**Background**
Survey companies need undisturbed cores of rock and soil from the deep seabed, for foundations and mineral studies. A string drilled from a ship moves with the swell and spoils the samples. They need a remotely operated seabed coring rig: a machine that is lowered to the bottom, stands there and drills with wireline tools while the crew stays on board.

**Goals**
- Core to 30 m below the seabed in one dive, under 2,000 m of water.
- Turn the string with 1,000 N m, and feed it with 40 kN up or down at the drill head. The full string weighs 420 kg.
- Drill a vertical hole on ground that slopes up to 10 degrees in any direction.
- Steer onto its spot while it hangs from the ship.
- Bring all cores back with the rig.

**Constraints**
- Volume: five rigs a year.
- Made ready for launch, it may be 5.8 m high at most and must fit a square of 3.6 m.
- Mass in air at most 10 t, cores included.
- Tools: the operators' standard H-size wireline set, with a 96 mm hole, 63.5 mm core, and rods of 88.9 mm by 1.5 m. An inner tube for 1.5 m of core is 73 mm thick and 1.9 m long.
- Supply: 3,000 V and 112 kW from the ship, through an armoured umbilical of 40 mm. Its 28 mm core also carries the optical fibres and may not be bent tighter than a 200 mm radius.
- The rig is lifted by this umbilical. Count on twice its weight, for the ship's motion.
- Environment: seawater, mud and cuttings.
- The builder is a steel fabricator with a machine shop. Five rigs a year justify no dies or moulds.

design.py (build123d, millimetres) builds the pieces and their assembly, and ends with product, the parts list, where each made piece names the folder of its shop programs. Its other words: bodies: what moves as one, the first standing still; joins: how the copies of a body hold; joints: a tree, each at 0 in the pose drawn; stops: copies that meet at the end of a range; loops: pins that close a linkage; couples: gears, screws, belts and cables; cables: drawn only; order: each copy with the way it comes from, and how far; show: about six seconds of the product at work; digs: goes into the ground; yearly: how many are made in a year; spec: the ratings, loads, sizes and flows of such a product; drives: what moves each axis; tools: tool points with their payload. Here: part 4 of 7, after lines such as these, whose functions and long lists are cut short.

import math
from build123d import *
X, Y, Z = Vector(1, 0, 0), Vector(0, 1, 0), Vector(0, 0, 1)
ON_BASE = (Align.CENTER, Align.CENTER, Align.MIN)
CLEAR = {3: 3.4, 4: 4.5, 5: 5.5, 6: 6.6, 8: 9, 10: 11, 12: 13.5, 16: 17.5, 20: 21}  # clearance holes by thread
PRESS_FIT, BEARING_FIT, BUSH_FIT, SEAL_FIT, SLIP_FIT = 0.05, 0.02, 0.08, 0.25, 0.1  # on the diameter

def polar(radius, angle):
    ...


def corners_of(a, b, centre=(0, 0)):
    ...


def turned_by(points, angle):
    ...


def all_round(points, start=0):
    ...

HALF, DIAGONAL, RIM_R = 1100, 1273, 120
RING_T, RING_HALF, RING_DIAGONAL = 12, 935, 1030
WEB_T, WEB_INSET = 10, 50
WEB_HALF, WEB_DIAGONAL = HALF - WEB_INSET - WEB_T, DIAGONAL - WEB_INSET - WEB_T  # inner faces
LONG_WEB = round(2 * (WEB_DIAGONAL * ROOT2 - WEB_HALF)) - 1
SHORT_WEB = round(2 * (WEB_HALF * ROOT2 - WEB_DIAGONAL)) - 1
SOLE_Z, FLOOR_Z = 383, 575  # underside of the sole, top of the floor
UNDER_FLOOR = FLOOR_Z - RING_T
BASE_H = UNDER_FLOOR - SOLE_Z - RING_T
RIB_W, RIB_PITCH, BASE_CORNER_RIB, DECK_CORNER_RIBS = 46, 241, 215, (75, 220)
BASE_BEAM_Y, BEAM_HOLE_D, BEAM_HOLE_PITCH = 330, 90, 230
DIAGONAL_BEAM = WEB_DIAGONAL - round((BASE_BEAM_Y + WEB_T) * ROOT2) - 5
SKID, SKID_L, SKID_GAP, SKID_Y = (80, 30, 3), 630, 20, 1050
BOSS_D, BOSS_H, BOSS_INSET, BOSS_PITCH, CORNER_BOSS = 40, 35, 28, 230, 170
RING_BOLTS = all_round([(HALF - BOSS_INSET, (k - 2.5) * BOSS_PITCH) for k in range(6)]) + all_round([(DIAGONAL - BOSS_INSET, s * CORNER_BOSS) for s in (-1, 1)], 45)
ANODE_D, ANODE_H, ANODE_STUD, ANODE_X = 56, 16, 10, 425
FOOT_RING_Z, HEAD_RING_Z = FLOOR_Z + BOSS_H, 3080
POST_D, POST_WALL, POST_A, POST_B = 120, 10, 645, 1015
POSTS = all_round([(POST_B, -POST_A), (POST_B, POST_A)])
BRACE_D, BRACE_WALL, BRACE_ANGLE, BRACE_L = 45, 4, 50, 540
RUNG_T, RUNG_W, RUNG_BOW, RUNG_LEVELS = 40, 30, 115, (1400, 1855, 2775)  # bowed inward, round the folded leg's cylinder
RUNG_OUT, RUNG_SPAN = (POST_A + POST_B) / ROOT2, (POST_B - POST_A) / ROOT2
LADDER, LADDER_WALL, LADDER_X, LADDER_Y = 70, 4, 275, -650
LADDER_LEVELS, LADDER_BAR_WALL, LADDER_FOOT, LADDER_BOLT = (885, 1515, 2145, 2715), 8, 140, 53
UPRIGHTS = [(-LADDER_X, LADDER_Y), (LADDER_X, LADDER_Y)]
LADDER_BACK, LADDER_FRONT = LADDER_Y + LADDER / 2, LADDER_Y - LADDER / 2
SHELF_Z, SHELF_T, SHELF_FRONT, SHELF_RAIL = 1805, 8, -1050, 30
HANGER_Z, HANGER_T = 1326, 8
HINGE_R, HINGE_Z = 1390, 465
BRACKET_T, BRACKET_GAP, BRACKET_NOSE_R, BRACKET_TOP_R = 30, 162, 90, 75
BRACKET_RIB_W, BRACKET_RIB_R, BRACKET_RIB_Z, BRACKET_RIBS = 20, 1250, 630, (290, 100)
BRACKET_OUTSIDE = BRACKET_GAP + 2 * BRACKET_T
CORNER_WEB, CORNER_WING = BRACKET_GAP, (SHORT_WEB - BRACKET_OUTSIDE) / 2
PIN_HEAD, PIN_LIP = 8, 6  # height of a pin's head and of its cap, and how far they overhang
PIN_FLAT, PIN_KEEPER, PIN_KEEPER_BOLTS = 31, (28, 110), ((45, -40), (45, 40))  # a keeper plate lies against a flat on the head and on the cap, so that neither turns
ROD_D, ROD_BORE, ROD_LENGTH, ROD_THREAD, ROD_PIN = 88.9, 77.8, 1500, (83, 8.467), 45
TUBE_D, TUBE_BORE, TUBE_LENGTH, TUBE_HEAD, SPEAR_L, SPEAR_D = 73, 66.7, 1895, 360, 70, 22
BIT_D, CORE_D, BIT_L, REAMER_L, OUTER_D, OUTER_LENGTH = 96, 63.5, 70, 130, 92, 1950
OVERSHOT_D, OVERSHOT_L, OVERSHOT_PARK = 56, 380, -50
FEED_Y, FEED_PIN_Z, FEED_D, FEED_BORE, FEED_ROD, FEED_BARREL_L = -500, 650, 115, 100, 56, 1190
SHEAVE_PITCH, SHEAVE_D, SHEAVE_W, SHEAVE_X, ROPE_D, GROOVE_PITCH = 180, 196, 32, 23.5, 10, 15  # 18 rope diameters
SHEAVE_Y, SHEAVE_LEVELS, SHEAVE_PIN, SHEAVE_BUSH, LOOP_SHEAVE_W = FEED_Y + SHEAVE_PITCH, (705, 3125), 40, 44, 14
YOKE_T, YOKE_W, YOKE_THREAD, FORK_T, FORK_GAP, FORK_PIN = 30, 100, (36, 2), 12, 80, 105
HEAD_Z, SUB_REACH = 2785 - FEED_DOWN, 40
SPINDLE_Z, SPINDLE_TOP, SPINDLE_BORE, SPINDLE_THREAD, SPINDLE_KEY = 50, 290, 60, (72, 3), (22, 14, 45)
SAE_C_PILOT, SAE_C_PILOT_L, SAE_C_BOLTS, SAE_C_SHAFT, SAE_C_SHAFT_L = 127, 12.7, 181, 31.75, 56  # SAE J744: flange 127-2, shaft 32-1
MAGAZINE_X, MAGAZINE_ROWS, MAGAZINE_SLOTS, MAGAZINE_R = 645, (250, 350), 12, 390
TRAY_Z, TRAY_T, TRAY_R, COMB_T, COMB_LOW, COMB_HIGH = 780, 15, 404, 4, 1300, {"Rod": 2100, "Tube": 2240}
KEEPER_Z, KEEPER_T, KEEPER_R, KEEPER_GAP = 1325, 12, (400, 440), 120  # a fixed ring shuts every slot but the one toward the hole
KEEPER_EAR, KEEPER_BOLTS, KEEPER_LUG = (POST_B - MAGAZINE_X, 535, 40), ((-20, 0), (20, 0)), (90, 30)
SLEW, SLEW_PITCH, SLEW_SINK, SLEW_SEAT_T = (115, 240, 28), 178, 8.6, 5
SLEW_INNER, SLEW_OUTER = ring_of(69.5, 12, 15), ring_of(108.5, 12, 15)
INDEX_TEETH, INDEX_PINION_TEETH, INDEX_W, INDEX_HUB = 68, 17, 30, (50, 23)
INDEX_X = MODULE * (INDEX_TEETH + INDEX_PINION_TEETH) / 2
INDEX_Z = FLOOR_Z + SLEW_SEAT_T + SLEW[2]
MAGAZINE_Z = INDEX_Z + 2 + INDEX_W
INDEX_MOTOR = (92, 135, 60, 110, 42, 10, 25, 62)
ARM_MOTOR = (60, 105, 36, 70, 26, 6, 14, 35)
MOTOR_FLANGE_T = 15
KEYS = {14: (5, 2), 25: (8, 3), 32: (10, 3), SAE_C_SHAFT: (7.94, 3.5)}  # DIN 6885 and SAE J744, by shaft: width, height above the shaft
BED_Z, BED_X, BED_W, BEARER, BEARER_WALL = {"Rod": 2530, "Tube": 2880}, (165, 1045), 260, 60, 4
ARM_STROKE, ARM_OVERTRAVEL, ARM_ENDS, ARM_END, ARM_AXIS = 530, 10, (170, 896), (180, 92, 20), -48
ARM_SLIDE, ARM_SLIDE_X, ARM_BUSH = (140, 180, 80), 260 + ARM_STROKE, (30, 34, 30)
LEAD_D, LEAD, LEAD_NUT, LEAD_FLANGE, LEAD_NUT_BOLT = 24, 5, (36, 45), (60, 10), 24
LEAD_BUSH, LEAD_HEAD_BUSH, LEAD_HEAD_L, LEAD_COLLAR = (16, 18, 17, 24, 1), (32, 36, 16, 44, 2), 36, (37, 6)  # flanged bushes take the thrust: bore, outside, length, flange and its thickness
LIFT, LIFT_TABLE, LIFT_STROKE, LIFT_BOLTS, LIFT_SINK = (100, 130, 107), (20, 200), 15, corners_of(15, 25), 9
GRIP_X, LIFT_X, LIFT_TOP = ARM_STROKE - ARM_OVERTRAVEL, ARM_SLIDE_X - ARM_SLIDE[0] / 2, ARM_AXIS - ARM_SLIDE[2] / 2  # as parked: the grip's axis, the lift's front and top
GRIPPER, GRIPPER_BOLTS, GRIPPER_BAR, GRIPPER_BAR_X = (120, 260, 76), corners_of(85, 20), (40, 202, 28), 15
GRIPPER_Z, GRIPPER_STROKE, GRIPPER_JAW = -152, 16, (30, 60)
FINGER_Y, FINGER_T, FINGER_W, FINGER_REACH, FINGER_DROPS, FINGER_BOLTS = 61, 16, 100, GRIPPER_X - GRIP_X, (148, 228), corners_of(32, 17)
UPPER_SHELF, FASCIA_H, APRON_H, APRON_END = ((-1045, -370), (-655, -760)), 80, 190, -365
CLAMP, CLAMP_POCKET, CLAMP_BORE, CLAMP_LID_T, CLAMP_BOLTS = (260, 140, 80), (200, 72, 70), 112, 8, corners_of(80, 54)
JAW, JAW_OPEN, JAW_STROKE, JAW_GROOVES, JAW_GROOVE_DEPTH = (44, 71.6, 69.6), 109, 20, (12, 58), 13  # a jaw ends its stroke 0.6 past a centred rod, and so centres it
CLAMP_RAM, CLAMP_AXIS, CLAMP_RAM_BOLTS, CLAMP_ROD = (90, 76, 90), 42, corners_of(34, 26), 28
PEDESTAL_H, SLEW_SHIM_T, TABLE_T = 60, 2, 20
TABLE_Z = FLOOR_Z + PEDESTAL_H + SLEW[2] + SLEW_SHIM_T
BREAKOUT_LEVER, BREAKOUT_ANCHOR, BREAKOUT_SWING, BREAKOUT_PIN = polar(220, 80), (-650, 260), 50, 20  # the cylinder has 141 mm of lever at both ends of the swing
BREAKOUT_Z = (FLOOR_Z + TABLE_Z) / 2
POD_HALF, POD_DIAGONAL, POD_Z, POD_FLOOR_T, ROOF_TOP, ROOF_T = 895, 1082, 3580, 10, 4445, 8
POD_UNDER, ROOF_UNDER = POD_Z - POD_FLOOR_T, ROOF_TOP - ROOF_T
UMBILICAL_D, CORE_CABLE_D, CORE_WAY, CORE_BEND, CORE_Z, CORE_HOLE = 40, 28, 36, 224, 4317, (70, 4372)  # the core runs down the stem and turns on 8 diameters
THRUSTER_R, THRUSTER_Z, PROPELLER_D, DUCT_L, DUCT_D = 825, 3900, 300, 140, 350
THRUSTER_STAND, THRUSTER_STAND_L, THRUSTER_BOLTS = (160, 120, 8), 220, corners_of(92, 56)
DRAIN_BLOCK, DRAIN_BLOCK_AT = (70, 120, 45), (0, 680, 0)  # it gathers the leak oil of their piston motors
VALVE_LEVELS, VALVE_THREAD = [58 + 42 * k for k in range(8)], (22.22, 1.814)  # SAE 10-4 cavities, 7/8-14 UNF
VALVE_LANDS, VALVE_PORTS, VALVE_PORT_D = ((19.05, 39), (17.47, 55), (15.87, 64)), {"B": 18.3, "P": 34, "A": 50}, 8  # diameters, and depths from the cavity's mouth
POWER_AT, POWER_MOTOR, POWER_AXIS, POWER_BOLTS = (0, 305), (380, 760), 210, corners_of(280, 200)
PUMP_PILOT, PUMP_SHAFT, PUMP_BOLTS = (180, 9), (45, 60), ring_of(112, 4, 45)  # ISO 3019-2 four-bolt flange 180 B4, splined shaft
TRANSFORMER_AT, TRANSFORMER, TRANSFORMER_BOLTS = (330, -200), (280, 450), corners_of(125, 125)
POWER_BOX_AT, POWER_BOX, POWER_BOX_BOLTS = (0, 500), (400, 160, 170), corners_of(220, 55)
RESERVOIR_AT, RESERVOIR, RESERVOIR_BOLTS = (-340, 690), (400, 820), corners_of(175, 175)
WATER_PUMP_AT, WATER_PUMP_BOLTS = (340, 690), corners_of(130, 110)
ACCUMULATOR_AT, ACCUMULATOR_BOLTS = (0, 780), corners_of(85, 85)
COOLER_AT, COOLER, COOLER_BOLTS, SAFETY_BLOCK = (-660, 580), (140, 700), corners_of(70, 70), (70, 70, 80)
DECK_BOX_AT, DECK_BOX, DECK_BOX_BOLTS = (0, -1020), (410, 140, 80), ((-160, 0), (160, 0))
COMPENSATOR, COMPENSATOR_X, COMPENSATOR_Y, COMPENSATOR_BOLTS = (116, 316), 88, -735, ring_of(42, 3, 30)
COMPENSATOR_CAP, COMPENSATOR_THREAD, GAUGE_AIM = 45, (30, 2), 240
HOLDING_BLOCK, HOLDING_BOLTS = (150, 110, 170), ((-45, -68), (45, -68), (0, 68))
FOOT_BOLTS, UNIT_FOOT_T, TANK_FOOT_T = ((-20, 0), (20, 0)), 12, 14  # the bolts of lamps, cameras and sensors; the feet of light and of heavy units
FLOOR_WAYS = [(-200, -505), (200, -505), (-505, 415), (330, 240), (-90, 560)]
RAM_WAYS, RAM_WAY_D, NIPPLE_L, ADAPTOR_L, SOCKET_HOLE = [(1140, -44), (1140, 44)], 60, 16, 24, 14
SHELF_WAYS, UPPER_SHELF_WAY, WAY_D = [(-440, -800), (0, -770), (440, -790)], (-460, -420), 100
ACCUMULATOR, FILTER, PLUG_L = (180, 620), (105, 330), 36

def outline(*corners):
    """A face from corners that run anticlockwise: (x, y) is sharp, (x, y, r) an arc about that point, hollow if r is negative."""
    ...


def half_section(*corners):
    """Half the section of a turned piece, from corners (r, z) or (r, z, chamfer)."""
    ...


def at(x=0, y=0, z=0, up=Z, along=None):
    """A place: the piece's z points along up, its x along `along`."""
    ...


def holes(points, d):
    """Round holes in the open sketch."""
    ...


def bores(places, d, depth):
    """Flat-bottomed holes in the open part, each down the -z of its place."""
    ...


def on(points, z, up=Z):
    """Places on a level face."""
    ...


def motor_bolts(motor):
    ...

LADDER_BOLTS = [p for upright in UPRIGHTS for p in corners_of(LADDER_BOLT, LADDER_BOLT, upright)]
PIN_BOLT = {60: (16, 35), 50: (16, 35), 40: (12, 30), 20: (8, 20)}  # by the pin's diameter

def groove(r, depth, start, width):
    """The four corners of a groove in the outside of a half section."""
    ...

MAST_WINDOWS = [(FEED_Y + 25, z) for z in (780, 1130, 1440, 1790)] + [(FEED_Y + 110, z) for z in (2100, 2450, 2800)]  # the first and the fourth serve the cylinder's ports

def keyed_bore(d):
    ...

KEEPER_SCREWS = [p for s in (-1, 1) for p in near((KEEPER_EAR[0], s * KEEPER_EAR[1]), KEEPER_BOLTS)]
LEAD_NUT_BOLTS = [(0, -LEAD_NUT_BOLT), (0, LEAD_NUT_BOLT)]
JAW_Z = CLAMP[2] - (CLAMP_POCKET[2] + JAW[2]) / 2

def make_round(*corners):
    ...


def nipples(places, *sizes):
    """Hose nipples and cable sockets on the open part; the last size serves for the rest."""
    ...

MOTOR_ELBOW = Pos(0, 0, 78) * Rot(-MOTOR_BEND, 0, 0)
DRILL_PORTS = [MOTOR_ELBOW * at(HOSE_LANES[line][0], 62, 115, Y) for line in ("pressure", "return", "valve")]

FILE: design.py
DRILL_DRAINS = [at(*polar(64, angle), z, Vector(*polar(1, angle)), Z) for angle, z in ((50, 55), (215, 70))]  # to the reservoir, to the gear case


def make_drill_motor():
    with BuildPart() as case:
        with BuildSketch():
            add(outline((-SAE_C_BOLTS / 2, 0, 17), (0, 0, 70), (SAE_C_BOLTS / 2, 0, 17), (0, 0, 70)))
            holes([(-SAE_C_BOLTS / 2, 0), (SAE_C_BOLTS / 2, 0)], CLEAR[16])
        extrude(amount=20)
        revolve(half_section((0, -SAE_C_PILOT_L), (SAE_C_PILOT / 2 - 0.05, -SAE_C_PILOT_L), (SAE_C_PILOT / 2 - 0.05, 0), (66, 0), (66, 105, 15), (0, 105)), Axis.Z)
        with Locations(MOTOR_ELBOW):
            Cylinder(58, 100, align=ON_BASE)
            with Locations((0, 0, 95)):
                Box(140, 124, 40, align=ON_BASE)
        nipples(DRILL_PORTS, 38, 38, 14)
        nipples(DRILL_DRAINS, 24, 14)
        bores([at(0, 0, -SAE_C_PILOT_L, -Z)], SAE_C_SHAFT + 0.2, SAE_C_PILOT_L + 41)
    return case.part


FEED_PORTS = [at(s * 46, 35, MAST_WINDOWS[k][1] - FEED_PIN_Z, s * X) for s, k in ((-1, 0), (-1, 3), (1, 0))]  # cap end, rod end, transducer


def make_feed_barrel():
    """Upright from its pin, which lies along x."""
    with BuildPart() as barrel:
        revolve(half_section((0, 38), (FEED_D / 2, 38, 10), (FEED_D / 2, FEED_BARREL_L, 3), (FEED_ROD / 2 + 0.1, FEED_BARREL_L), (FEED_ROD / 2 + 0.1, FEED_BARREL_L - 25), (FEED_BORE / 2, FEED_BARREL_L - 25), (FEED_BORE / 2, 70), (0, 70)), Axis.Z)
        with BuildSketch(Plane.YZ):
            add(outline((0, 0, 40), (30, 45), (-30, 45)))
            Circle(SHEAVE_PIN / 2, mode=Mode.SUBTRACT)
        extrude(amount=SHEAVE_X + SHEAVE_W / 2, both=True)
        nipples(FEED_PORTS, 16)
    return barrel.part


def make_feed_rod():
    end = 70 - FEED_BARREL_L - 20
    return make_round((0, end), (FEED_BORE / 2 - 0.1, end), (FEED_BORE / 2 - 0.1, end + 65), (FEED_ROD / 2, end + 65), (FEED_ROD / 2, 0), (YOKE_THREAD[0] / 2, 0), (YOKE_THREAD[0] / 2, YOKE_T), (0, YOKE_T))


def pin_eye(thickness):
    with BuildSketch(Plane.XZ.offset(-thickness / 2)) as eye:
        add(outline((0, 0, 20), (12, 30), (-12, 30)))
        Circle(BREAKOUT_PIN / 2, mode=Mode.SUBTRACT)
    return eye.sketch


BREAKOUT_EYE, BREAKOUT_PORTS = 19.6, [at(25, 0, z, X) for z in (70, 410)]

def make_breakout_barrel():
    with BuildPart() as barrel:
        revolve(half_section((0, 26), (25, 26, 4), (25, 460, 2), (12.6, 460), (12.6, 425), (20, 425), (20, 42), (0, 42)), Axis.Z)
        extrude(pin_eye(BREAKOUT_EYE), BREAKOUT_EYE)
        with Locations((20.5, 0, 130)):
            Box(30, 36, 70, align=(Align.MIN, Align.CENTER, Align.CENTER))  # the relief valve
        nipples(BREAKOUT_PORTS, 14)
    return barrel.part


def make_breakout_rod():
    with BuildPart() as rod:
        revolve(half_section((0, 26), (12.5, 26), (12.5, 440), (19.9, 440), (19.9, 470), (0, 470)), Axis.Z)
        extrude(pin_eye(BREAKOUT_EYE), BREAKOUT_EYE)
    return rod.part


CLAMP_PORTS = [at(s * CLAMP_RAM[0] / 2, 0, z, s * X) for s in (1, -1) for z in (30, 70)]  # two for the supply, two for the link to its twin


def make_clamp_cylinder():
    with BuildPart() as cylinder:
        with BuildSketch():
            RectangleRounded(*CLAMP_RAM[:2], 6)
            holes(CLAMP_RAM_BOLTS, CLEAR[10])
        extrude(amount=CLAMP_RAM[2])
        with Locations((0, 0, CLAMP_RAM[2])):
            Cylinder(14, 10, align=ON_BASE)  # the check valve
        nipples(CLAMP_PORTS, 16)
        revolve(half_section((0, 0), (CLAMP_ROD / 2 + 0.1, 0), (CLAMP_ROD / 2 + 0.1, 48 - JAW_STROKE), (31.5, 48 - JAW_STROKE), (31.5, 75), (0, 75)), Axis.Z, mode=Mode.SUBTRACT)
    return cylinder.part


CLAMP_ROD_OUT = CLAMP[0] / 2 - JAW_OPEN / 2 - JAW[0]


def make_clamp_rod():
    return make_round((0, -CLAMP_ROD_OUT - 25), (10, -CLAMP_ROD_OUT - 25), (10, -CLAMP_ROD_OUT), (CLAMP_ROD / 2, -CLAMP_ROD_OUT), (CLAMP_ROD / 2, 48), (31.4, 48), (31.4, 74), (0, 74))


LEAD_SPAN = ARM_ENDS[1] - ARM_ENDS[0]
LEAD_L = LEAD_SPAN + LEAD_HEAD_BUSH[2]


def make_lead_screw():
    """The journal lies within the thread's core; the head, which takes the motor's shaft, is not threaded."""
    journal, head, shoulder, collar = LEAD_BUSH[0] / 2 - 0.03, LEAD_HEAD_BUSH[0] / 2 - 0.03, ARM_END[2] + LEAD_BUSH[4] + 0.1, LEAD_SPAN - LEAD_HEAD_BUSH[4] - 0.1
    with BuildPart() as screw:
        revolve(half_section((0, 2), (journal, 2, 1), (journal, shoulder), (LEAD_D / 2, shoulder), (LEAD_D / 2, LEAD_L - LEAD_HEAD_L), (head, LEAD_L - LEAD_HEAD_L), (head, collar - LEAD_COLLAR[1]),
                             (LEAD_COLLAR[0] / 2, collar - LEAD_COLLAR[1]), (LEAD_COLLAR[0] / 2, collar), (head, collar), (head, LEAD_L, 1), (0, LEAD_L)), Axis.Z)
        extrude(Pos(0, 0, LEAD_L) * keyed_bore(ARM_MOTOR[6]), -(ARM_MOTOR[7] - 3), mode=Mode.SUBTRACT)
    return screw.part


def make_lead_nut():
    bore = LEAD_D / 2 + 0.1
    with BuildPart() as nut:
        revolve(half_section((bore, -LEAD_NUT[1]), (LEAD_NUT[0] / 2, -LEAD_NUT[1], 1), (LEAD_NUT[0] / 2, 0), (LEAD_FLANGE[0] / 2, 0), (LEAD_FLANGE[0] / 2, LEAD_FLANGE[1]), (bore, LEAD_FLANGE[1])), Axis.Z)
        bores(on(LEAD_NUT_BOLTS, LEAD_FLANGE[1]), CLEAR[6], LEAD_FLANGE[1])
    return nut.part


LIFT_PORTS, GRIPPER_PORTS = [at(LIFT[0], y, GRIPPER_Z - LIFT_TOP, X) for y in (45, 20)], [at(GRIPPER[0], GRIPPER[1] / 2 - 14, z, X) for z in (14, -14)]
LIFT_SCREWS = [at(ARM_SLIDE[0] / 2 + x, y, LIFT_SINK - LIFT[2], -Z) for x, y in LIFT_BOLTS]


def lift_tongue(play):
    """The plan of the table's guide, from the lift's front."""
    with BuildSketch() as tongue:
        with Locations((-1, 0)):
            Rectangle(20, 60 + 2 * play, align=(Align.MIN, Align.CENTER))
        with Locations((25, 0)):
            Rectangle(26 + 2 * play, 100 + 2 * play)
    return tongue.sketch


def make_lift_body():
    """From the middle of its front's top edge."""
    with BuildPart() as body:
        Box(*LIFT, align=(Align.MIN, Align.CENTER, Align.MAX))
        nipples(LIFT_PORTS, 14)
        extrude(Pos(0, 0, GRIPPER_Z - LIFT_TOP - GRIPPER[2] / 2) * lift_tongue(0.1), GRIPPER[2] + LIFT_STROKE, mode=Mode.SUBTRACT)
        bores([screw * Pos(0, 0, LIFT_SINK) for screw in LIFT_SCREWS], CLEAR[8], LIFT[2])
        bores([screw * Pos(0, 0, LIFT_SINK) for screw in LIFT_SCREWS], 14, LIFT_SINK)
    return body.part


def make_lift_table():
    with BuildPart() as table:
        with Locations((-0.5, 0, 0)):
            Box(LIFT_TABLE[0] - 0.5, LIFT_TABLE[1], GRIPPER[2], align=(Align.MAX, Align.CENTER, Align.CENTER))
        extrude(lift_tongue(0), GRIPPER[2] / 2, both=True)
        bores([at(0, y, z, X) for y, z in GRIPPER_BOLTS], CLEAR[8], LIFT_TABLE[0])
    return table.part


JAW_Y, GRIPPER_SIDES = FINGER_Y + FINGER_T, [Location(), Rot(180, 0, 0)]


def make_gripper_body():
    """From the middle of its front; the two slides run through it, one above the other."""
    with BuildPart() as body:
        Box(*GRIPPER, align=(Align.MIN, Align.CENTER, Align.CENTER))
        nipples(GRIPPER_PORTS, 14)
        with Locations((GRIPPER_BAR_X + GRIPPER_BAR[0] / 2, 0, 0)):
            Box(GRIPPER_BAR[0] + 0.2, GRIPPER[1], 2 * GRIPPER_BAR[2] + 0.8, mode=Mode.SUBTRACT)
        with Locations(*each(GRIPPER_SIDES, Pos(0, JAW_Y - GRIPPER_STROKE, 0))):
            Box(GRIPPER_BAR_X, GRIPPER_JAW[0] + GRIPPER_STROKE, GRIPPER_BAR[2] + 0.4, align=Align.MIN, mode=Mode.SUBTRACT)
        bores([at(GRIPPER[0], y, z, X) for y, z in GRIPPER_BOLTS], 8, 20)
    return body.part


def make_gripper_slide():
    outer = JAW_Y + GRIPPER_JAW[0]
    with BuildPart() as slide:
        with Locations((GRIPPER_BAR_X, outer, 0.3)):
            Box(*GRIPPER_BAR, align=(Align.MIN, Align.MAX, Align.MIN))
            Box(GRIPPER_BAR_X + 1, GRIPPER_JAW[0], GRIPPER_BAR[2], align=(Align.MAX, Align.MAX, Align.MIN))
        with Locations((-0.5, outer, 0)):
            Box(FINGER_REACH + FINGER_W / 2, *GRIPPER_JAW, align=(Align.MAX, Align.MAX, Align.CENTER))
        bores([at(x - FINGER_REACH, outer, z, Y) for x, z in FINGER_BOLTS], CLEAR[10], GRIPPER_JAW[0])
    return slide.part


def make_drill_rod():
    pin, bore = ROD_THREAD[0] / 2, ROD_BORE / 2
    return make_round((bore, 0), (pin, 0), (pin, ROD_PIN), (ROD_D / 2, ROD_PIN), (ROD_D / 2, ROD_PIN + ROD_LENGTH), (pin, ROD_PIN + ROD_LENGTH), (pin, ROD_LENGTH), (bore, ROD_LENGTH))


def make_inner_tube():
    """From the bottom: core catcher, core tube, check valve, bearing spindle, latch case and spearhead."""
    r, head, spear = TUBE_D / 2, TUBE_LENGTH - TUBE_HEAD, TUBE_LENGTH - SPEAR_L
    with BuildPart() as tube:
        revolve(half_section((CORE_D / 2 + 0.5, 0), (r, 0, 2), *groove(r, 14, head + 70, 22), *groove(r, 6, head + 118, 12), (r, spear, 6), (SPEAR_D / 2 - 3, spear), (SPEAR_D / 2 - 3, TUBE_LENGTH - 28), (SPEAR_D / 2, TUBE_LENGTH - 26), (2, TUBE_LENGTH), (0, TUBE_LENGTH),
                             (0, head + 40), (10, head + 40), (10, head), (TUBE_BORE / 2, head), (TUBE_BORE / 2, 45)), Axis.Z)
        with Locations(*[at(s * r, 0, spear - 30, s * X) for s in (-1, 1)]):
            Box(12, 40, 16, mode=Mode.SUBTRACT)  # the latches' windows
    return tube.part


BARREL_THREAD, BARREL_PIN = 85, 40


def make_outer_tube():
    low, bore = BIT_L + REAMER_L - OUTER_LENGTH, ROD_BORE / 2
    return make_round((bore, low - BARREL_PIN), (BARREL_THREAD / 2, low - BARREL_PIN), (BARREL_THREAD / 2, low), (OUTER_D / 2, low), (OUTER_D / 2, 0, 1), (ROD_THREAD[0] / 2, 0), (ROD_THREAD[0] / 2, -ROD_PIN - 2), (bore, -ROD_PIN - 2))


def make_reaming_shell():
    thread, bore = BARREL_THREAD / 2, ROD_BORE / 2
    return make_round((bore, -BARREL_PIN), (thread, -BARREL_PIN), (thread, 0), (OUTER_D / 2, 0), (OUTER_D / 2, 25), (BIT_D / 2, 30), (BIT_D / 2, 70), (OUTER_D / 2, 75), (OUTER_D / 2, REAMER_L), (thread, REAMER_L),
                      (thread, REAMER_L - BARREL_PIN - 2), (bore, REAMER_L - BARREL_PIN - 2))


BIT_CROWN = 20


def make_core_bit():
    thread = BARREL_THREAD / 2
    with BuildPart() as bit:
        revolve(half_section((CORE_D / 2, 0, 2), (BIT_D / 2, 0, 2), (BIT_D / 2, BIT_CROWN), (OUTER_D / 2, BIT_CROWN + 2), (OUTER_D / 2, BIT_L), (thread, BIT_L), (thread, BIT_L - BARREL_PIN - 2), (ROD_BORE / 2, BIT_L - BARREL_PIN - 2),
                             (ROD_BORE / 2, BIT_CROWN), (CORE_D / 2, BIT_CROWN)), Axis.Z)
        with PolarLocations(BIT_D / 2 - 8, 8):
            Box(24, 5, 20, mode=Mode.SUBTRACT)  # waterways across the face
        with PolarLocations(ROD_BORE / 2 - 5.2, 8):
            Box(10, 5, BIT_CROWN, align=ON_BASE, mode=Mode.SUBTRACT)  # and down past the core catcher
    return bit.part


def make_saver_sub():
    pin, top, bore = ROD_THREAD[0] / 2, SPINDLE_THREAD[0] / 2, OVERSHOT_D / 2 + 1
    return make_round((bore, -SUB_REACH - ROD_PIN), (pin, -SUB_REACH - ROD_PIN, 1), (pin, -SUB_REACH), (ROD_D / 2, -SUB_REACH), (ROD_D / 2, SPINDLE_Z), (top, SPINDLE_Z), (top, SPINDLE_Z + 38, 1), (bore, SPINDLE_Z + 38))


def make_overshot():
    r = OVERSHOT_D / 2
    return make_round((r - 5, 0), (r, 0), *groove(r, 8, 150, 30), (r, OVERSHOT_L - 50), (8, OVERSHOT_L - 30), (8, OVERSHOT_L), (0, OVERSHOT_L), (0, 60), (SPEAR_D / 2 + 1, 60), (SPEAR_D / 2 + 1, 15))


THRUSTER_FOOT, THRUSTER_POD = THRUSTER_Z - POD_Z - THRUSTER_STAND[1], (42, 225)
THRUSTER_PORTS = [at(THRUSTER_POD[0], 0, z, X) for z in (160, 195, 125)]  # two for oil, case drain


def make_thruster_body():
    """Its axis is z, with the motor toward +z; its foot lies toward -x."""
    half, inside = DUCT_L / 2, PROPELLER_D / 2 + 3
    with BuildPart() as body:
        revolve(half_section((inside + 4, -half), (inside + 10, -half), (DUCT_D / 2, half - 25), (DUCT_D / 2 - 6, half), (inside + 10, half), (inside, half - 35), (inside, -30)), Axis.Z)
        revolve(half_section((12.6, 60), (12.6, 28), (THRUSTER_POD[0], 28), (THRUSTER_POD[0], THRUSTER_POD[1], 14), (0, THRUSTER_POD[1]), (0, 60)), Axis.Z)
        nipples(THRUSTER_PORTS, 18)
        with Locations((0, 0, 48)), PolarLocations(100, 3, 180):
            Box(130, 10, 30)
        with BuildSketch(Plane.YZ.offset(-THRUSTER_FOOT)):
            RectangleRounded(140, THRUSTER_STAND_L - 6, 10)
            holes([(y, x) for x, y in THRUSTER_BOLTS], CLEAR[8])
        extrude(amount=12)
        with Locations((6 - THRUSTER_FOOT, 0, 15)):
            Box(THRUSTER_FOOT - inside - 12, 50, 70, align=(Align.MIN, Align.CENTER, Align.CENTER))
    return body.part


def make_propeller():
    with BuildPart() as propeller:
        revolve(half_section((0, -60), (18, -52), (40, -22), (40, 26), (12.5, 26), (12.5, 58), (0, 58)), Axis.Z)
        for angle in range(0, 360, 90):
            with BuildSketch(Plane(Rot(0, 0, angle) * Rot(22, 0, 0))):
                add(outline((30, -22), (120, -28, 24), (120, 28, 24), (30, 22)))
            extrude(amount=3, both=True)
    return propeller.part


def foot_plate(bolts, thread, margin):
    with BuildSketch() as plate:
        RectangleRounded(2 * (max(x for x, _ in bolts) + margin), 2 * (max(y for _, y in bolts) + margin), margin / 2)
        holes(bolts, CLEAR[thread])
    return plate.sketch


PUMP_FLANGE_T, PUMP_L, PUMP_HEAD = 20, 300, 135
POWER_PORTS = [at(x, 0, POWER_AXIS + POWER_MOTOR[0] / 2 + 70) for x in (190, 100)]  # cable, compensating oil
PUMP_PORTS = [at(0, s * PUMP_HEAD / 2, PUMP_L - 45, s * Y) for s in (1, -1)] + [at(z=PUMP_L)]  # suction, pressure, case drain
RESERVOIR_SIDE, RESERVOIR_FRONT = [at(6 - RESERVOIR[0] / 2, 0, z, -X) for z in (400, 600)], [at(0, 6 - RESERVOIR[0] / 2, z, -Y) for z in (200, 600, 500, 300)]
RESERVOIR_PORTS = [at(z=RESERVOIR[1]), RESERVOIR_SIDE[0], *RESERVOIR_FRONT, RESERVOIR_SIDE[1]]  # suction, two returns, two case drains, bleed, the thrusters' drain
FILTER_PORTS = [at(z=FILTER[1]), *[at(FILTER[0] / 2 - 6, 0, z, X) for z in (230, 150)]]  # inlet, two outlets
TRANSFORMER_PORTS = [at(z=TRANSFORMER[1]), at(6 - TRANSFORMER[0] / 2, 0, 300, -X)]  # 3000 V, 230 V
ACCUMULATOR_PORTS = [at(z=ACCUMULATOR[1] + SAFETY_BLOCK[2]), at(-SAFETY_BLOCK[0] / 2, 0, ACCUMULATOR[1] + SAFETY_BLOCK[2] / 2, -X)]  # pressure, bleed
COOLER_PORTS = [*[at(6 - COOLER[0] / 2, 0, z, -X) for z in (580, 160)], at(0, COOLER[0] / 2 - 6, 90, Y), at(z=COOLER[1])]  # oil in and out, water in and out
WATER_PUMP_PORTS = [at(-110, 0, 110, -X), at(-25, 0, 340), at(25, 0, 340)]  # water, two for oil
POWER_BOX_PORTS = [at(POWER_BOX[0] / 2, 0, 90, X), at(120, POWER_BOX[1] / 2, 90, Y), at(-120, POWER_BOX[1] / 2, 90, Y), at(-POWER_BOX[0] / 2, 0, 50, -X),
                   at(0, POWER_BOX[1] / 2, ROOF_UNDER - CORE_Z, Y)]  # motor, transformer, fibres, earth, umbilical
HUB_PORTS = [at(36 * k, DECK_BOX[1] / 2, 37.5, Y) for k in range(-5, 6)]
HOLDING_SIDE, HOLDING_BACK = [at(-HOLDING_BLOCK[0] / 2, 0, 58 + 32 * k, -X) for k in range(4)], [[at(x, HOLDING_BLOCK[1] / 2, z, Y) for x in (-60, -28, 28, 60)] for z in (60, 110, 160)]
LEG_HOLDING_PORTS = [*HOLDING_SIDE, *HOLDING_BACK[2], *HOLDING_BACK[0], *HOLDING_BACK[1]]  # in for the cap ends, in for the rod ends, then out likewise
FEED_HOLDING_PORTS = HOLDING_SIDE[:2] + HOLDING_BACK[1][:2]  # two in, two out
DRAIN_PORTS = [at(s * DRAIN_BLOCK[0] / 2, y, 30, s * X) for s, y in ((-1, 0), (1, 36), (-1, 36), (-1, -36), (1, -36))]  # out, then in from each thruster
GAUGE_BLOCK, TILT_SENSOR = (70, 80, 60), (50, 60, 28)
GAUGE_PORTS, TILT_PORTS = [at(GAUGE_BLOCK[0] / 2, y, 35, X) for y in (-24, 0, 24)], [at(TILT_SENSOR[0] / 2, 0, TILT_SENSOR[2] / 2, X)]


def make_power_motor():
    r, half = POWER_MOTOR[0] / 2, POWER_MOTOR[1] / 2
    with BuildPart() as motor:
        extrude(foot_plate(POWER_BOLTS, 16, 22), TANK_FOOT_T)
        with Locations(*[(s * 200, 0, 0) for s in (-1, 1)]):
            Box(60, 260, 100, align=ON_BASE)
        with Locations(at(0, 0, POWER_AXIS, X)):
            Cylinder(r - 15, 2 * half)
        with Locations(*[at(s * (half - 25), 0, POWER_AXIS, X) for s in (-1, 1)]):
            Cylinder(r, 50)
        with Locations((150, 0, POWER_AXIS + r - 40)):
            Box(180, 150, 110, align=ON_BASE)  # terminal box
        nipples(POWER_PORTS, 40, 14)
        bores([at(-half, y, POWER_AXIS + z, -X) for y, z in PUMP_BOLTS], 16, 30)
        for d, depth in (PUMP_PILOT, PUMP_SHAFT):
            bores([at(-half, 0, POWER_AXIS, -X)], d + SLIP_FIT, depth + 1)
    return motor.part


def make_main_pump():
    with BuildPart() as pump:
        extrude(foot_plate(PUMP_BOLTS, 16, 20), PUMP_FLANGE_T)
        for d, length in (PUMP_PILOT, PUMP_SHAFT):
            Cylinder(d / 2, length, align=(Align.CENTER, Align.CENTER, Align.MAX))
        Cylinder(85, PUMP_L - 80, align=ON_BASE)
        with BuildSketch(Plane.XY.offset(PUMP_L - 90)):
            RectangleRounded(PUMP_HEAD, PUMP_HEAD, 20)
        extrude(amount=90)
        nipples(PUMP_PORTS, 66, 38, 24)
    return pump.part


def make_tank(d, height, bolts, crown, ports, *sizes):
    """An upright round unit on a square foot."""
    with BuildPart() as tank:
        extrude(foot_plate(bolts, 10, 18), TANK_FOOT_T)
        revolve(half_section((0, 0), (d / 2, 0), (d / 2, 40), (d / 2 - 6, 46), (d / 2 - 6, height - crown - 40), (d / 2, height - crown - 34), (d / 2, height - crown), (d / 6, height - 15), (d / 6, height), (0, height)), Axis.Z)
        nipples(ports, *sizes)
    return tank.part


def make_accumulator():
    with BuildPart() as accumulator:
        add(make_tank(*ACCUMULATOR, ACCUMULATOR_BOLTS, 50, []))
        with Locations((0, 0, ACCUMULATOR[1])):
            Box(*SAFETY_BLOCK, align=ON_BASE)
        with Locations(*[at(x, SAFETY_BLOCK[1] / 2, ACCUMULATOR[1] + SAFETY_BLOCK[2] / 2, Y) for x in (-18, 18)]):
            Cylinder(14, 30, align=ON_BASE)  # the knobs that shut it off and bleed it
        nipples(ACCUMULATOR_PORTS, 32, 14)
    return accumulator.part


def make_water_pump():
    with BuildPart() as pump:
        extrude(foot_plate(WATER_PUMP_BOLTS, 10, 18), TANK_FOOT_T)
        with BuildSketch():
            RectangleRounded(220, 190, 25)
        extrude(amount=190)
        with Locations((0, 0, 190)):
            Cylinder(55, 150, align=ON_BASE)  # its oil motor
        with Locations(*[at(x, -95, 110, -Y) for x in (-65, 0, 65)]):
            Cylinder(28, 60, align=ON_BASE)
        nipples(WATER_PUMP_PORTS, 24, 16)
    return pump.part


def make_power_box():
    with BuildPart() as box:
        extrude(foot_plate(POWER_BOX_BOLTS, 8, 16), UNIT_FOOT_T)
        with BuildSketch():
            RectangleRounded(*POWER_BOX[:2], 20)
        extrude(amount=POWER_BOX[2])
        nipples(POWER_BOX_PORTS, 40, 24, 14, 14, 40)
    return box.part


def make_sensor_hub():
    with BuildPart() as box:
        with BuildSketch():
            RectangleRounded(*DECK_BOX[:2], 10)
            holes(DECK_BOX_BOLTS, CLEAR[10])
        extrude(amount=DECK_BOX[2])
        chamfer(box.faces().sort_by(Axis.Z)[-1].outer_wire().edges(), 4)
        nipples(HUB_PORTS, 16)
    return box.part


def make_holding_block(ports):
    with BuildPart() as block:
        extrude(foot_plate(HOLDING_BOLTS, 8, 14), UNIT_FOOT_T)
        with Locations((0, 0, UNIT_FOOT_T)):
            Box(*HOLDING_BLOCK, align=ON_BASE)
        with Locations(*[(x, y, HOLDING_BLOCK[2]) for x, y in corners_of(38, 26)]):
            Cylinder(15, 75, align=ON_BASE)
        nipples(ports, 16)
    return block.part


def make_compensator():
    r, low, stud = COMPENSATOR[0] / 2 - 2, -COMPENSATOR[1], COMPENSATOR_THREAD[0] / 2
    return make_round((0, low - 25), (12, low - 25), (12, low), (r, low, 8), (r, -COMPENSATOR_CAP), (stud, -COMPENSATOR_CAP), (stud, -15, 1), (0, -15))


def make_compensator_gauge():
    r = COMPENSATOR[0] / 2 - 2
    with BuildPart() as gauge:
        with BuildSketch(Plane.XY.offset(10 - COMPENSATOR[1])):
            with Locations(Rot(0, 0, GAUGE_AIM) * Pos(r, 0)):
                RectangleRounded(28, 50, 6)
            Circle(r, mode=Mode.SUBTRACT)
        extrude(amount=185)
    return gauge.part


def eye_port(size, flanged=False):
    return at(-12 if flanged else -size[1] / 2, 0, size[2], -X)


def make_eye_unit(d, length, stalk, flanged, fins=0):
    """A lamp or a camera, which looks along +x from a stalk on z = 0; flanged: its foot is bolted from the outside."""
    r, half = d / 2, length / 2
    grooves = [corner for k in range(fins) for corner in groove(r, 6, 14 - half + 16 * k, 7)]
    body = Solid.revolve(half_section((0, -half), (r, -half, 8), *grooves, (r, half, 3), (r - 10, half), (r - 14, half - 8), (0, half - 8)), 360, Axis.Z)
    with BuildPart() as unit:
        with BuildSketch():
            RectangleRounded(26, 2 * FOOT_BOLTS[1][0] + 20, 6)
            holes(turned_by(FOOT_BOLTS, 90), CLEAR[8] if flanged else 8)
        extrude(amount=UNIT_FOOT_T)
        Box(24, 22, stalk - r + 12, align=ON_BASE)
        with Locations(at(half + 18 if flanged else 0, 0, stalk, X)):
            add(body)
        if flanged:
            with Locations((-12, 0, stalk - 20)):
                Box(40, 22, 40, align=(Align.MIN, Align.CENTER, Align.MIN))
            Box(24, 22, stalk, align=ON_BASE)
        nipples([eye_port((d, length, stalk), flanged)], 14)
    return unit.part


def make_can(d, height, stalk=0):
    """A round sensor on a foot with two tapped holes."""
    with BuildPart() as can:
        revolve(half_section((0, 0), (30, 0), (30, stalk + 2), (d / 2, stalk + 8), *groove(d / 2, 3, stalk + 0.6 * height, 6), (d / 2, stalk + height, d / 6), (0, stalk + height)), Axis.Z)
        nipples([at(up=-Z)], SOCKET_HOLE - 2)
        bores(on(turned_by(FOOT_BOLTS, 90), 0, -Z), 8, 16)
    return can.part


def make_sensor_block(length, width, height, ports):
    with BuildPart() as block:
        with BuildSketch():
            RectangleRounded(length, width, 5)
        extrude(amount=height)
        nipples(ports, 14)
        bores(on(turned_by(FOOT_BOLTS, 90), 0, -Z), 8, 16)
    return block.part


def make_drain_manifold():
    with BuildPart() as block:
        add(make_sensor_block(*DRAIN_BLOCK, []))
        nipples(DRAIN_PORTS, 24, 18)
    return block.part


def make_valve_cartridge():
    """Its nose steps down with the cavity's lands."""
    lands = [corner for (d, end), start in zip(VALVE_LANDS, (11, *[end - 4 for _, end in VALVE_LANDS])) for corner in ((d / 2 - 0.03, -start), (d / 2 - 0.03, 4 - end))]
    return make_round((0, lands[-1][1]), *lands[::-1], (VALVE_THREAD[0] / 2, -11), (VALVE_THREAD[0] / 2, 0), (14, 0), (14, 8), (18, 8), (18, 54, 2), (9, 54), (9, 62), (0, 62))


def make_module_box(length, width, height, screws, d, through):
    """An enclosed electronic module; through: its screws pass through it, else into it."""
    with BuildPart() as module:
        Box(length, width, height, align=ON_BASE)
        bores(on(screws, 0, -Z), d, height if through else 8)
    return module.part


# Where each copy stands, what holds it, and the order of the work

PLACES, BODIES, JOINS, JOINTS, LOOPS, COUPLES, DRIVES = {}, {"frame": []}, [], [], [], [], []
SIDES, CORNERS = [Rot(0, 0, 90 * k) for k in range(4)], [Rot(0, 0, 45 + 90 * k) for k in range(4)]
MAGAZINES = {"Rod": Rot(0, 0, 180), "Tube": Location()}  # drill rods on the left, inner tubes on the right


def numbers(vector):
    return [round(v, 6) for v in vector]


def way_in(place, way=Z):
    return (place * Pos(way)).position - place.position


def each(frames, *places):
    return [frame * place for frame in frames for place in places]


def join(kind, copies, *partners):
    """Each list of partners is shared out evenly among the copies."""
    JOINS.extend([copy, others[k * len(others) // len(copies)], kind] for others in partners for k, copy in enumerate(copies))


class Group:
    """What is put together aside. Its places and ways are given in its own frame."""

    def __init__(self, name, frame=Location(), body="frame"):
        self.name, self.frame, self.body, self.steps = name, frame, body, []

    def point(self, x=0, y=0, z=0):
        return numbers((self.frame * Pos(x, y, z)).position)

    def way(self, way):
        return numbers(way_in(self.frame, way))

    def place(self, piece, places, body=None):
        known = PLACES.setdefault(piece, [])
        copies = [f"{piece}-{len(known) + k + 1}" for k in range(len(places))]
        known += [self.frame * place for place in places]
        BODIES.setdefault(body or self.body, []).extend(copies)
        return copies

    def step(self, copies, way=Z, travel=200):
        """way: the side that they come from, or a list of moves from their place outward."""
        if not self.steps:
            self.steps += [{"put": copies}]
        elif isinstance(way, list):
            self.steps += [{"put": copies, "path": [self.way(move) for move in way]}]
        else:
            self.steps += [{"put": copies, "from": self.way(way), "travel": travel}]

    def put(self, piece, places, way=None, travel=200, body=None, own=Z, **joins):
        """Without a way, each copy comes from the side that its own z (or `own`) points to."""
        places = places if isinstance(places, list) else [places]
        copies, batches = self.place(piece, places, body), {}
        if way is None:
            for copy, place in zip(copies, places):
                batches.setdefault(tuple(round(v, 6) + 0.0 for v in way_in(place, own)), []).append(copy)
            for side, batch in batches.items():
                self.step(batch, Vector(side), travel)
        else:
            self.step(copies, way, travel)
        for kind, partners in joins.items():
            join(kind, copies, *(partners if isinstance(partners, tuple) else (partners,)))
        return copies

    def put_unit(self, parts, way=Z, travel=200):
        """The parts of one bought unit, each as (piece, place, body)."""
        copies = [self.place(piece, [place], body)[0] for piece, place, body in parts]
        self.step(copies, way, travel)
        return copies

    def screws(self, d, length, places, kind="Screw", body=None, reach=10, singly=False):
        """reach: how far beyond their own length they are brought in along their axis."""
        for batch in [[place] for place in places] if singly else [places]:
            self.put(f"{kind} M{d}x{length}", batch, travel=length + reach, body=body)

    def pin(self, name, cap, d, grip, place, keepers=False):
        self.put(name, place, travel=grip + 20)
        end = place * at(0, 0, -grip, -Z)
        self.put(cap, end, travel=20)
        self.screws(*PIN_BOLT[d], [end * Pos(0, 0, PIN_HEAD)], "Bolt")
        if keepers:
            self.put("Pin keeper", [place, end], travel=20)
            self.screws(10, 20, each([place, end], *on(PIN_KEEPER_BOLTS, PIN_HEAD)), "Bolt")

    def fit(self, group, way=Z, travel=200):
        done = {"group": group.name, "steps": group.steps}
        self.step([f"@{group.name}"], way, travel)
        self.steps.insert(-1, done)

    def joint(self, name, kind, on_body, moves, point, axis, span=None, **more):
        JOINTS.append({"name": name, "type": kind, "on": on_body, "moves": moves, "at": self.point(*point), "axis": self.way(axis), **({"range": list(span)} if span else {}), **more})


def drive(joint, by, rated, peak, speed, brake=True):
    DRIVES.append({"joint": joint, "by": by, "rated": rated, "peak": peak, "speed": speed, "brake": brake})


def ring_girder(group, storey, z, height, plate, corner_ribs, split=False):
    """Webs and ribs round the rim of the base or the deck, welded under its plate, and the flange under them. split: the leg brackets pass through the corners."""
    middle, rib_y = z + height / 2, WEB_T / 2
    sides = group.put(f"{storey} long web", each(SIDES, at(WEB_HALF, -LONG_WEB / 2, middle, X)), -Z, weld=plate)
    corners = group.put(f"{storey} corner web", each(CORNERS, at(WEB_DIAGONAL, -(CORNER_WEB if split else SHORT_WEB) / 2, middle, X)), -Z, weld=plate)
    wings = group.put(f"{storey} corner wing", each(CORNERS, *[at(WEB_DIAGONAL, y, middle, X) for y in (-SHORT_WEB / 2, SHORT_WEB / 2 - CORNER_WING)]), -Z, weld=plate) if split else []
    group.put(f"{storey} rib", each(SIDES, *[at(HALF - WEB_INSET, k * RIB_PITCH + rib_y, z, -Y) for k in range(-2, 3)]), -Z, weld=sides)
    group.put(f"{storey} rib", each(CORNERS, *[at(DIAGONAL - WEB_INSET, s * y + rib_y, z, -Y) for y in corner_ribs for s in (-1, 1)]), -Z, weld=wings or corners)
    flange = group.put(f"{storey} flange", at(z=z - RING_T), -Z)
    join("weld", sides + corners + wings, flange)
    return flange, corners, wings


def rim_anodes(group, middle):
    group.put("Anode", each(SIDES, *[at(HALF - WEB_INSET, s * ANODE_X, middle, X) for s in (-1, 1)]), travel=70)


def line_holes(group, hole, thickness, places, plates):
    group.put(f"Grommet {hole}x{thickness}", places, travel=20, snap=plates)


def weld_base(rig):
    low = SOLE_Z + RING_T
    floor, middle = rig.put("Floor", at(z=UNDER_FLOOR)), low + BASE_H / 2
    rig.put("Base beam", [at(-WEB_HALF, y, middle, -Y) for y in (BASE_BEAM_Y + WEB_T, -BASE_BEAM_Y)], -Z, weld=floor)
    diagonals = rig.put("Base diagonal", each(CORNERS, at(WEB_DIAGONAL - DIAGONAL_BEAM, WEB_T / 2, middle, -Y)), -Z, weld=floor)
    sole, corners, wings = ring_girder(rig, "Base", low, BASE_H, floor, (BASE_CORNER_RIB,), split=True)
    join("weld", diagonals, sole, corners)
    rig.put("Base skid", each(SIDES, *[at(SKID_Y, s * SKID_GAP, SOLE_Z - SKID[1] / 2, s * Y) for s in (-1, 1)]), -Z, weld=sole)
    rig.put("Bolt boss", on(RING_BOLTS, FLOOR_Z), weld=floor)
    rig.put("Pin boss", at(*BREAKOUT_ANCHOR, FLOOR_Z), weld=floor)
    for k, (corner, web) in enumerate(zip(CORNERS, corners)):
        for side, wing in zip((-1, 1), wings[2 * k:]):
            face = side * BRACKET_OUTSIDE / 2
            bracket = rig.put("Leg bracket", corner * at(HINGE_R, max(face, face - side * BRACKET_T), HINGE_Z, -Y), own=X, travel=300, weld=([web], [wing], floor, sole))
            rig.put("Bracket rib", corner * at(BRACKET_RIB_R - RING_T, face + side * BRACKET_RIB_W / 2, BRACKET_RIB_Z, X, Z), way_in(corner, side * Y), 30, weld=bracket)
            rig.put("Bracket ledge", corner * at(BRACKET_RIB_R + 1, face + side * BRACKET_RIB_W / 2, BRACKET_RIB_Z - RING_T), way_in(corner, side * Y), 30, weld=bracket)
    rim_anodes(rig, middle)
    line_holes(rig, WAY_D, RING_T, on(FLOOR_WAYS, UNDER_FLOOR), floor)
    line_holes(rig, RAM_WAY_D, RING_T, on(all_round(RAM_WAYS, 45), UNDER_FLOOR), floor)
    line_holes(rig, RAM_WAY_D, WEB_T, each(CORNERS, at(WEB_DIAGONAL, RAM_WAYS[1][1], middle, X)), corners)


def fit_clamp(rig, name, frame, body):
    clamp = Group(f"{name} clamp", frame, body)
    clamp.put("Clamp body", at())
    for side, word in ((1, "right"), (-1, "left")):
        jaw, end = f"{name} {word} jaw", at(side * CLAMP[0] / 2, 0, CLAMP_AXIS, side * X)
        clamp.put("Clamp jaw", at(side * (JAW_OPEN / 2 + JAW[0]), 0, JAW_Z, Z, side * Y), Z, 100, jaw)
        ram = clamp.put_unit([("Clamp cylinder", end, None), ("Clamp cylinder rod", end, jaw)], side * X, 80)
        clamp.screws(10, 110, [end * Pos(x, y, CLAMP_RAM[2]) for x, y in CLAMP_RAM_BOLTS])
        clamp.joint(jaw, "slide", body, jaw, (0, 0, CLAMP_AXIS), -side * X, (0, JAW_STROKE))
        drive(jaw, ram, 60000, 65000, 9)  # 63 mm bore at 210 bar, held shut by the cylinder's pilot-operated check valve
    rig.fit(clamp, way_in(frame), 150)
    rig.put("Clamp lid", frame * at(z=CLAMP[2]), travel=40, body=body)
    rig.screws(12, 100, each([frame], *on(CLAMP_BOLTS, CLAMP[2] + CLAMP_LID_T)), "Bolt", body)


def fit_slewing_ring(rig, place, screw, body):
    rig.put_unit([("Slewing bearing outer ring", place, None), ("Slewing bearing inner ring", place, body)], Z, 60)
    rig.screws(8, screw, each([place], *on(SLEW_OUTER, SLEW[2] - SLEW_SINK)))


def fit_breakout(rig):
    rig.put("Clamp pedestal", at(z=FLOOR_Z))
    fit_slewing_ring(rig, at(z=FLOOR_Z + PEDESTAL_H), 90, "table")
    rig.put("Table shim", at(z=TABLE_Z - SLEW_SHIM_T), travel=30, body="table")
    anchor, lever = (*BREAKOUT_ANCHOR, BREAKOUT_Z), (*BREAKOUT_LEVER, BREAKOUT_Z)
    stroke = (Vector(lever) - Vector(anchor)).normalized()
    table = Group("clamp table", body="table")
    plate = table.put("Clamp table", at(z=TABLE_Z))
    table.put("Pin boss", at(*BREAKOUT_LEVER, TABLE_Z, -Z), weld=plate)
    ram = table.put_unit([("Breakout barrel", at(*anchor, stroke, Z.cross(stroke)), "breakout barrel"), ("Breakout rod", at(*lever, -stroke, Z.cross(stroke)), "breakout rod")], -Z, 80)
    table.put("Shoulder screw", at(*BREAKOUT_LEVER, FLOOR_Z + BOSS_H, -Z), travel=60)
    rig.fit(table)
    rig.screws(8, 30, on(SLEW_INNER, TABLE_Z + TABLE_T - 9), body="table")
    rig.put("Shoulder screw", at(*BREAKOUT_ANCHOR, TABLE_Z - BOSS_H), travel=60)
    fit_clamp(rig, "upper", at(z=TABLE_Z + TABLE_T), "table")
    rig.joint("breakout", "hinge", "frame", "table", (0, 0, TABLE_Z), Z, (-BREAKOUT_SWING, BREAKOUT_SWING))
    rig.joint("breakout swing", "hinge", "frame", "breakout barrel", anchor, Z, (-8, 2))
    rig.joint("breakout stroke", "slide", "breakout barrel", "breakout rod", anchor, stroke, (-174, 166))
    LOOPS.append({"between": ["breakout rod", "table"], "at": list(lever), "axis": [0, 0, 1]})
    drive("breakout", ram, 2200, 3500, 20, False)  # 40/25: it breaks a joint with 16 kN at 210 bar, and makes one up with 10 kN, relieved at 80


def fit_orbital_motor(group, name, motor, place, body, travel=120):
    parts = group.put_unit([(name, place, None), (f"{name} shaft", place, body)], way_in(place), travel)
    group.screws(motor[5], {6: 30, 10: 25, 12: 30}[motor[5]], [place * Pos(x, y, MOTOR_FLANGE_T) for x, y in motor_bolts(motor)], singly=True)
    return parts

def fit_magazine_drive(rig, kind):
    centre, name = MAGAZINES[kind] * Pos(MAGAZINE_X, 0), f"{kind.lower()} magazine"
    rig.put("Slew seat", centre * at(z=FLOOR_Z), travel=30)
    fit_slewing_ring(rig, centre * at(z=FLOOR_Z + SLEW_SEAT_T), 35, name)
    wheel = Group(f"{name} wheel", centre, name)
    gear = wheel.put("Index wheel", at(z=INDEX_Z))
    wheel.put("Magnet", at(z=INDEX_Z - 5), -Z, 20, glue=gear)  # potted in epoxy against the sea
    rig.fit(wheel, Z, 60)
    rig.put("Angle probe", centre * at(0, 0, UNDER_FLOOR, -Z), travel=60)
    motor = fit_orbital_motor(rig, "Index motor", INDEX_MOTOR, centre * at(INDEX_X, 0, UNDER_FLOOR, -Z), f"{name} pinion")
    pinion = rig.put("Index pinion", centre * at(INDEX_X, 0, INDEX_Z), travel=80, body=f"{name} pinion")
    rig.put("Set screw", centre * at(INDEX_X + INDEX_MOTOR[6] / 2 + KEYS[INDEX_MOTOR[6]][1] + 10, 0, INDEX_Z - INDEX_HUB[1] / 2, X), travel=20, body=f"{name} pinion")
    wheel.joint(name, "hinge", "frame", name, (0, 0, INDEX_Z), Z)
    wheel.joint(f"{name} pinion", "hinge", "frame", f"{name} pinion", (INDEX_X, 0, INDEX_Z), Z)
    COUPLES.append({"follows": f"{name} pinion", "drive": name, "ratio": -INDEX_TEETH / INDEX_PINION_TEETH, "between": pinion + gear})
    drive(name, motor, 450, 540, 24)  # 100 cm3, relieved at 100 bar, geared 4 to 1


def fit_magazine(rig, kind, tool):
    centre, name = MAGAZINES[kind] * Pos(MAGAZINE_X, 0), f"{kind.lower()} magazine"
    drum = Group(name, centre, name)
    flange = drum.put("Magazine flange", at(z=MAGAZINE_Z))
    tube = drum.put(f"{kind} magazine tube", at(z=MAGAZINE_Z + RING_T), weld=flange)
    tray = drum.put("Magazine tray", at(z=TRAY_Z - TRAY_T), travel=1600, weld=tube)
    drum.put(f"{kind} pocket ring", at(z=TRAY_Z), travel=1600, weld=tray)
    slots = [Rot(0, 0, 360 * k / MAGAZINE_SLOTS) for k in range(MAGAZINE_SLOTS)]
    _, comb = [drum.put(f"{kind} comb", at(z=level), travel=1100, weld=tube) for level in (COMB_LOW, COMB_HIGH[kind])]
    drum.put(f"{kind} lip", each(slots, Rot(0, 0, 180 / MAGAZINE_SLOTS) * Pos(0, 0, COMB_HIGH[kind] + COMB_T)), own=X, glue=comb)
    del slots[MAGAZINE_SLOTS // 2]  # the slot toward the hole stays empty
    drum.put(tool, each(slots, *[Pos(row, 0, TRAY_Z) for row in MAGAZINE_ROWS]), travel=1600, rests=tray)
    rig.fit(drum, [Z * 12, way_in(centre, X) * 1000])
    rig.screws(8, 60, each([centre], *on(SLEW_INNER, MAGAZINE_Z + RING_T)), body=name, reach=BED_Z[kind] - MAGAZINE_Z - 130)
    rig.put("Keeper ring", centre * at(z=KEEPER_Z), [Z * (BED_Z[kind] - KEEPER_Z - 190), way_in(centre, X) * 1000])
    rig.screws(12, 25, each([centre], *on(KEEPER_SCREWS, KEEPER_Z + KEEPER_T)), "Bolt")


def fit_cage(rig):
    cage, top = Group("cage"), FOOT_RING_Z + RING_T
    foot = cage.put("Cage foot ring", at(z=FOOT_RING_Z))
    posts = cage.put("Post", on(POSTS, top), weld=foot)
    shelf = cage.put("Front shelf", at(z=SHELF_Z - SHELF_T), Z, 1400, weld=([posts[6]], [posts[7]]))
    head = cage.put("Cage head ring", at(z=HEAD_RING_Z))
    join("weld", posts, head)
    for k, corner in enumerate(CORNERS):
        cage.put("Rung", [corner * at(RUNG_OUT, 0, z) for z in RUNG_LEVELS], way_in(corner, -X), 400, weld=([posts[2 * k + 1]], [posts[(2 * k + 2) % 8]]))
    run, rise = polar(1, BRACE_ANGLE)
    start = POST_A - POST_D / 2 - BRACE_L * run
    for k in (1, 3):
        for side, post in ((-1, posts[2 * k]), (1, posts[2 * k + 1])):
            for z, up, ring in ((top, 1, foot), (HEAD_RING_Z, -1, head)):
                place = at(POST_B, side * start, z, Vector(0, side * run, up * rise), Vector(0, side * rise, -up * run))
                cage.put("Knee brace", SIDES[k] * place, way_in(SIDES[k], Vector(0, -side, up).normalized()), 80, weld=([post], ring))
    uprights = cage.put("Ladder post", on(UPRIGHTS, FLOOR_Z + RING_T), -Z, 2700, weld=head)
    cage.put("Ladder foot", on(UPRIGHTS, FLOOR_Z), -Z, weld=uprights)
    for z in LADDER_LEVELS:
        cage.put("Ladder top bar" if z == LADDER_LEVELS[-1] else "Ladder bar", at(LADDER / 2 - LADDER_X, LADDER_Y, z, X, Z), Y, weld=(uprights[:1], uprights[1:]))
    cage.put("Compensator hanger", on([(-LADDER_X, COMPENSATOR_Y), (LADDER_X, COMPENSATOR_Y)], HANGER_Z), -Y, 100, weld=uprights)
    join("weld", uprights, shelf)
    cage.put("Shelf rail", at(POST_D / 2 - POST_A, SHELF_FRONT + 20, SHELF_Z - SHELF_T - SHELF_RAIL / 2, X), -Y, weld=shelf)
    for (kind, side), ends, upright, hand in zip(MAGAZINES.items(), (posts[4:6], posts[:2]), uprights, (-1, 1)):
        level = BED_Z[kind] + RING_T + BEARER / 2
        for end, post in zip((-1, 1), ends):
            cage.put("Keeper lug", side * at(POST_B, end * KEEPER_EAR[1], KEEPER_Z - RING_T, Z, end * X), way_in(side, -end * Y), 60, weld=[post])
        outer = cage.put("Side bearer", side * at(POST_B, POST_D / 2 - POST_A, level, Y), way_in(side, X), weld=(ends[:1], ends[1:]))
        inner = cage.put("Inner bearer", at(hand * LADDER_X, LADDER_BACK, level, Y), Y, weld=[upright])
        bed = cage.put("Arm bed", side * at(z=BED_Z[kind]), -Z, weld=(outer, inner))
        if kind == "Rod":
            upper = cage.put("Upper shelf", at(z=BED_Z[kind]), [Z * -200, Y * 200], weld=(bed, outer, inner))
    (x0, y0), (x1, y1) = UPPER_SHELF
    cage.put("Shelf fascia", at(x0 + 2, y0 - 2, BED_Z["Rod"] - FASCIA_H / 2, (X + Y).normalized(), (X - Y).normalized()), [Z * -200, Y * 200], weld=upper)
    cage.put("Shelf apron", at(x1, y1 + WEB_T, BED_Z["Rod"], -Y), -Z, weld=upper)
    line_holes(cage, WAY_D, SHELF_T, on(SHELF_WAYS, SHELF_Z - SHELF_T), shelf)
    line_holes(cage, WAY_D, RING_T, on([UPPER_SHELF_WAY], BED_Z["Rod"]), upper)
    rig.fit(cage, Z, 600)
    rig.screws(16, 40, on(RING_BOLTS, top), "Bolt", singly=True)
    rig.screws(12, 25, on(LADDER_BOLTS, FLOOR_Z + RING_T), reach=210)


def sheave_on(group, name, place, way, travel):
    """A bushed feed sheave, as a body of its own."""
    unit = Group(name, group.frame * place, name)
    sheave = unit.put("Feed sheave", at(z=-SHEAVE_W / 2))
    unit.put("Sheave bush", at(z=-SHEAVE_W / 2), travel=40, press=sheave)
    group.fit(unit, way, travel)
    unit.joint(name, "hinge", group.body, name, (0, 0, 0), Z)
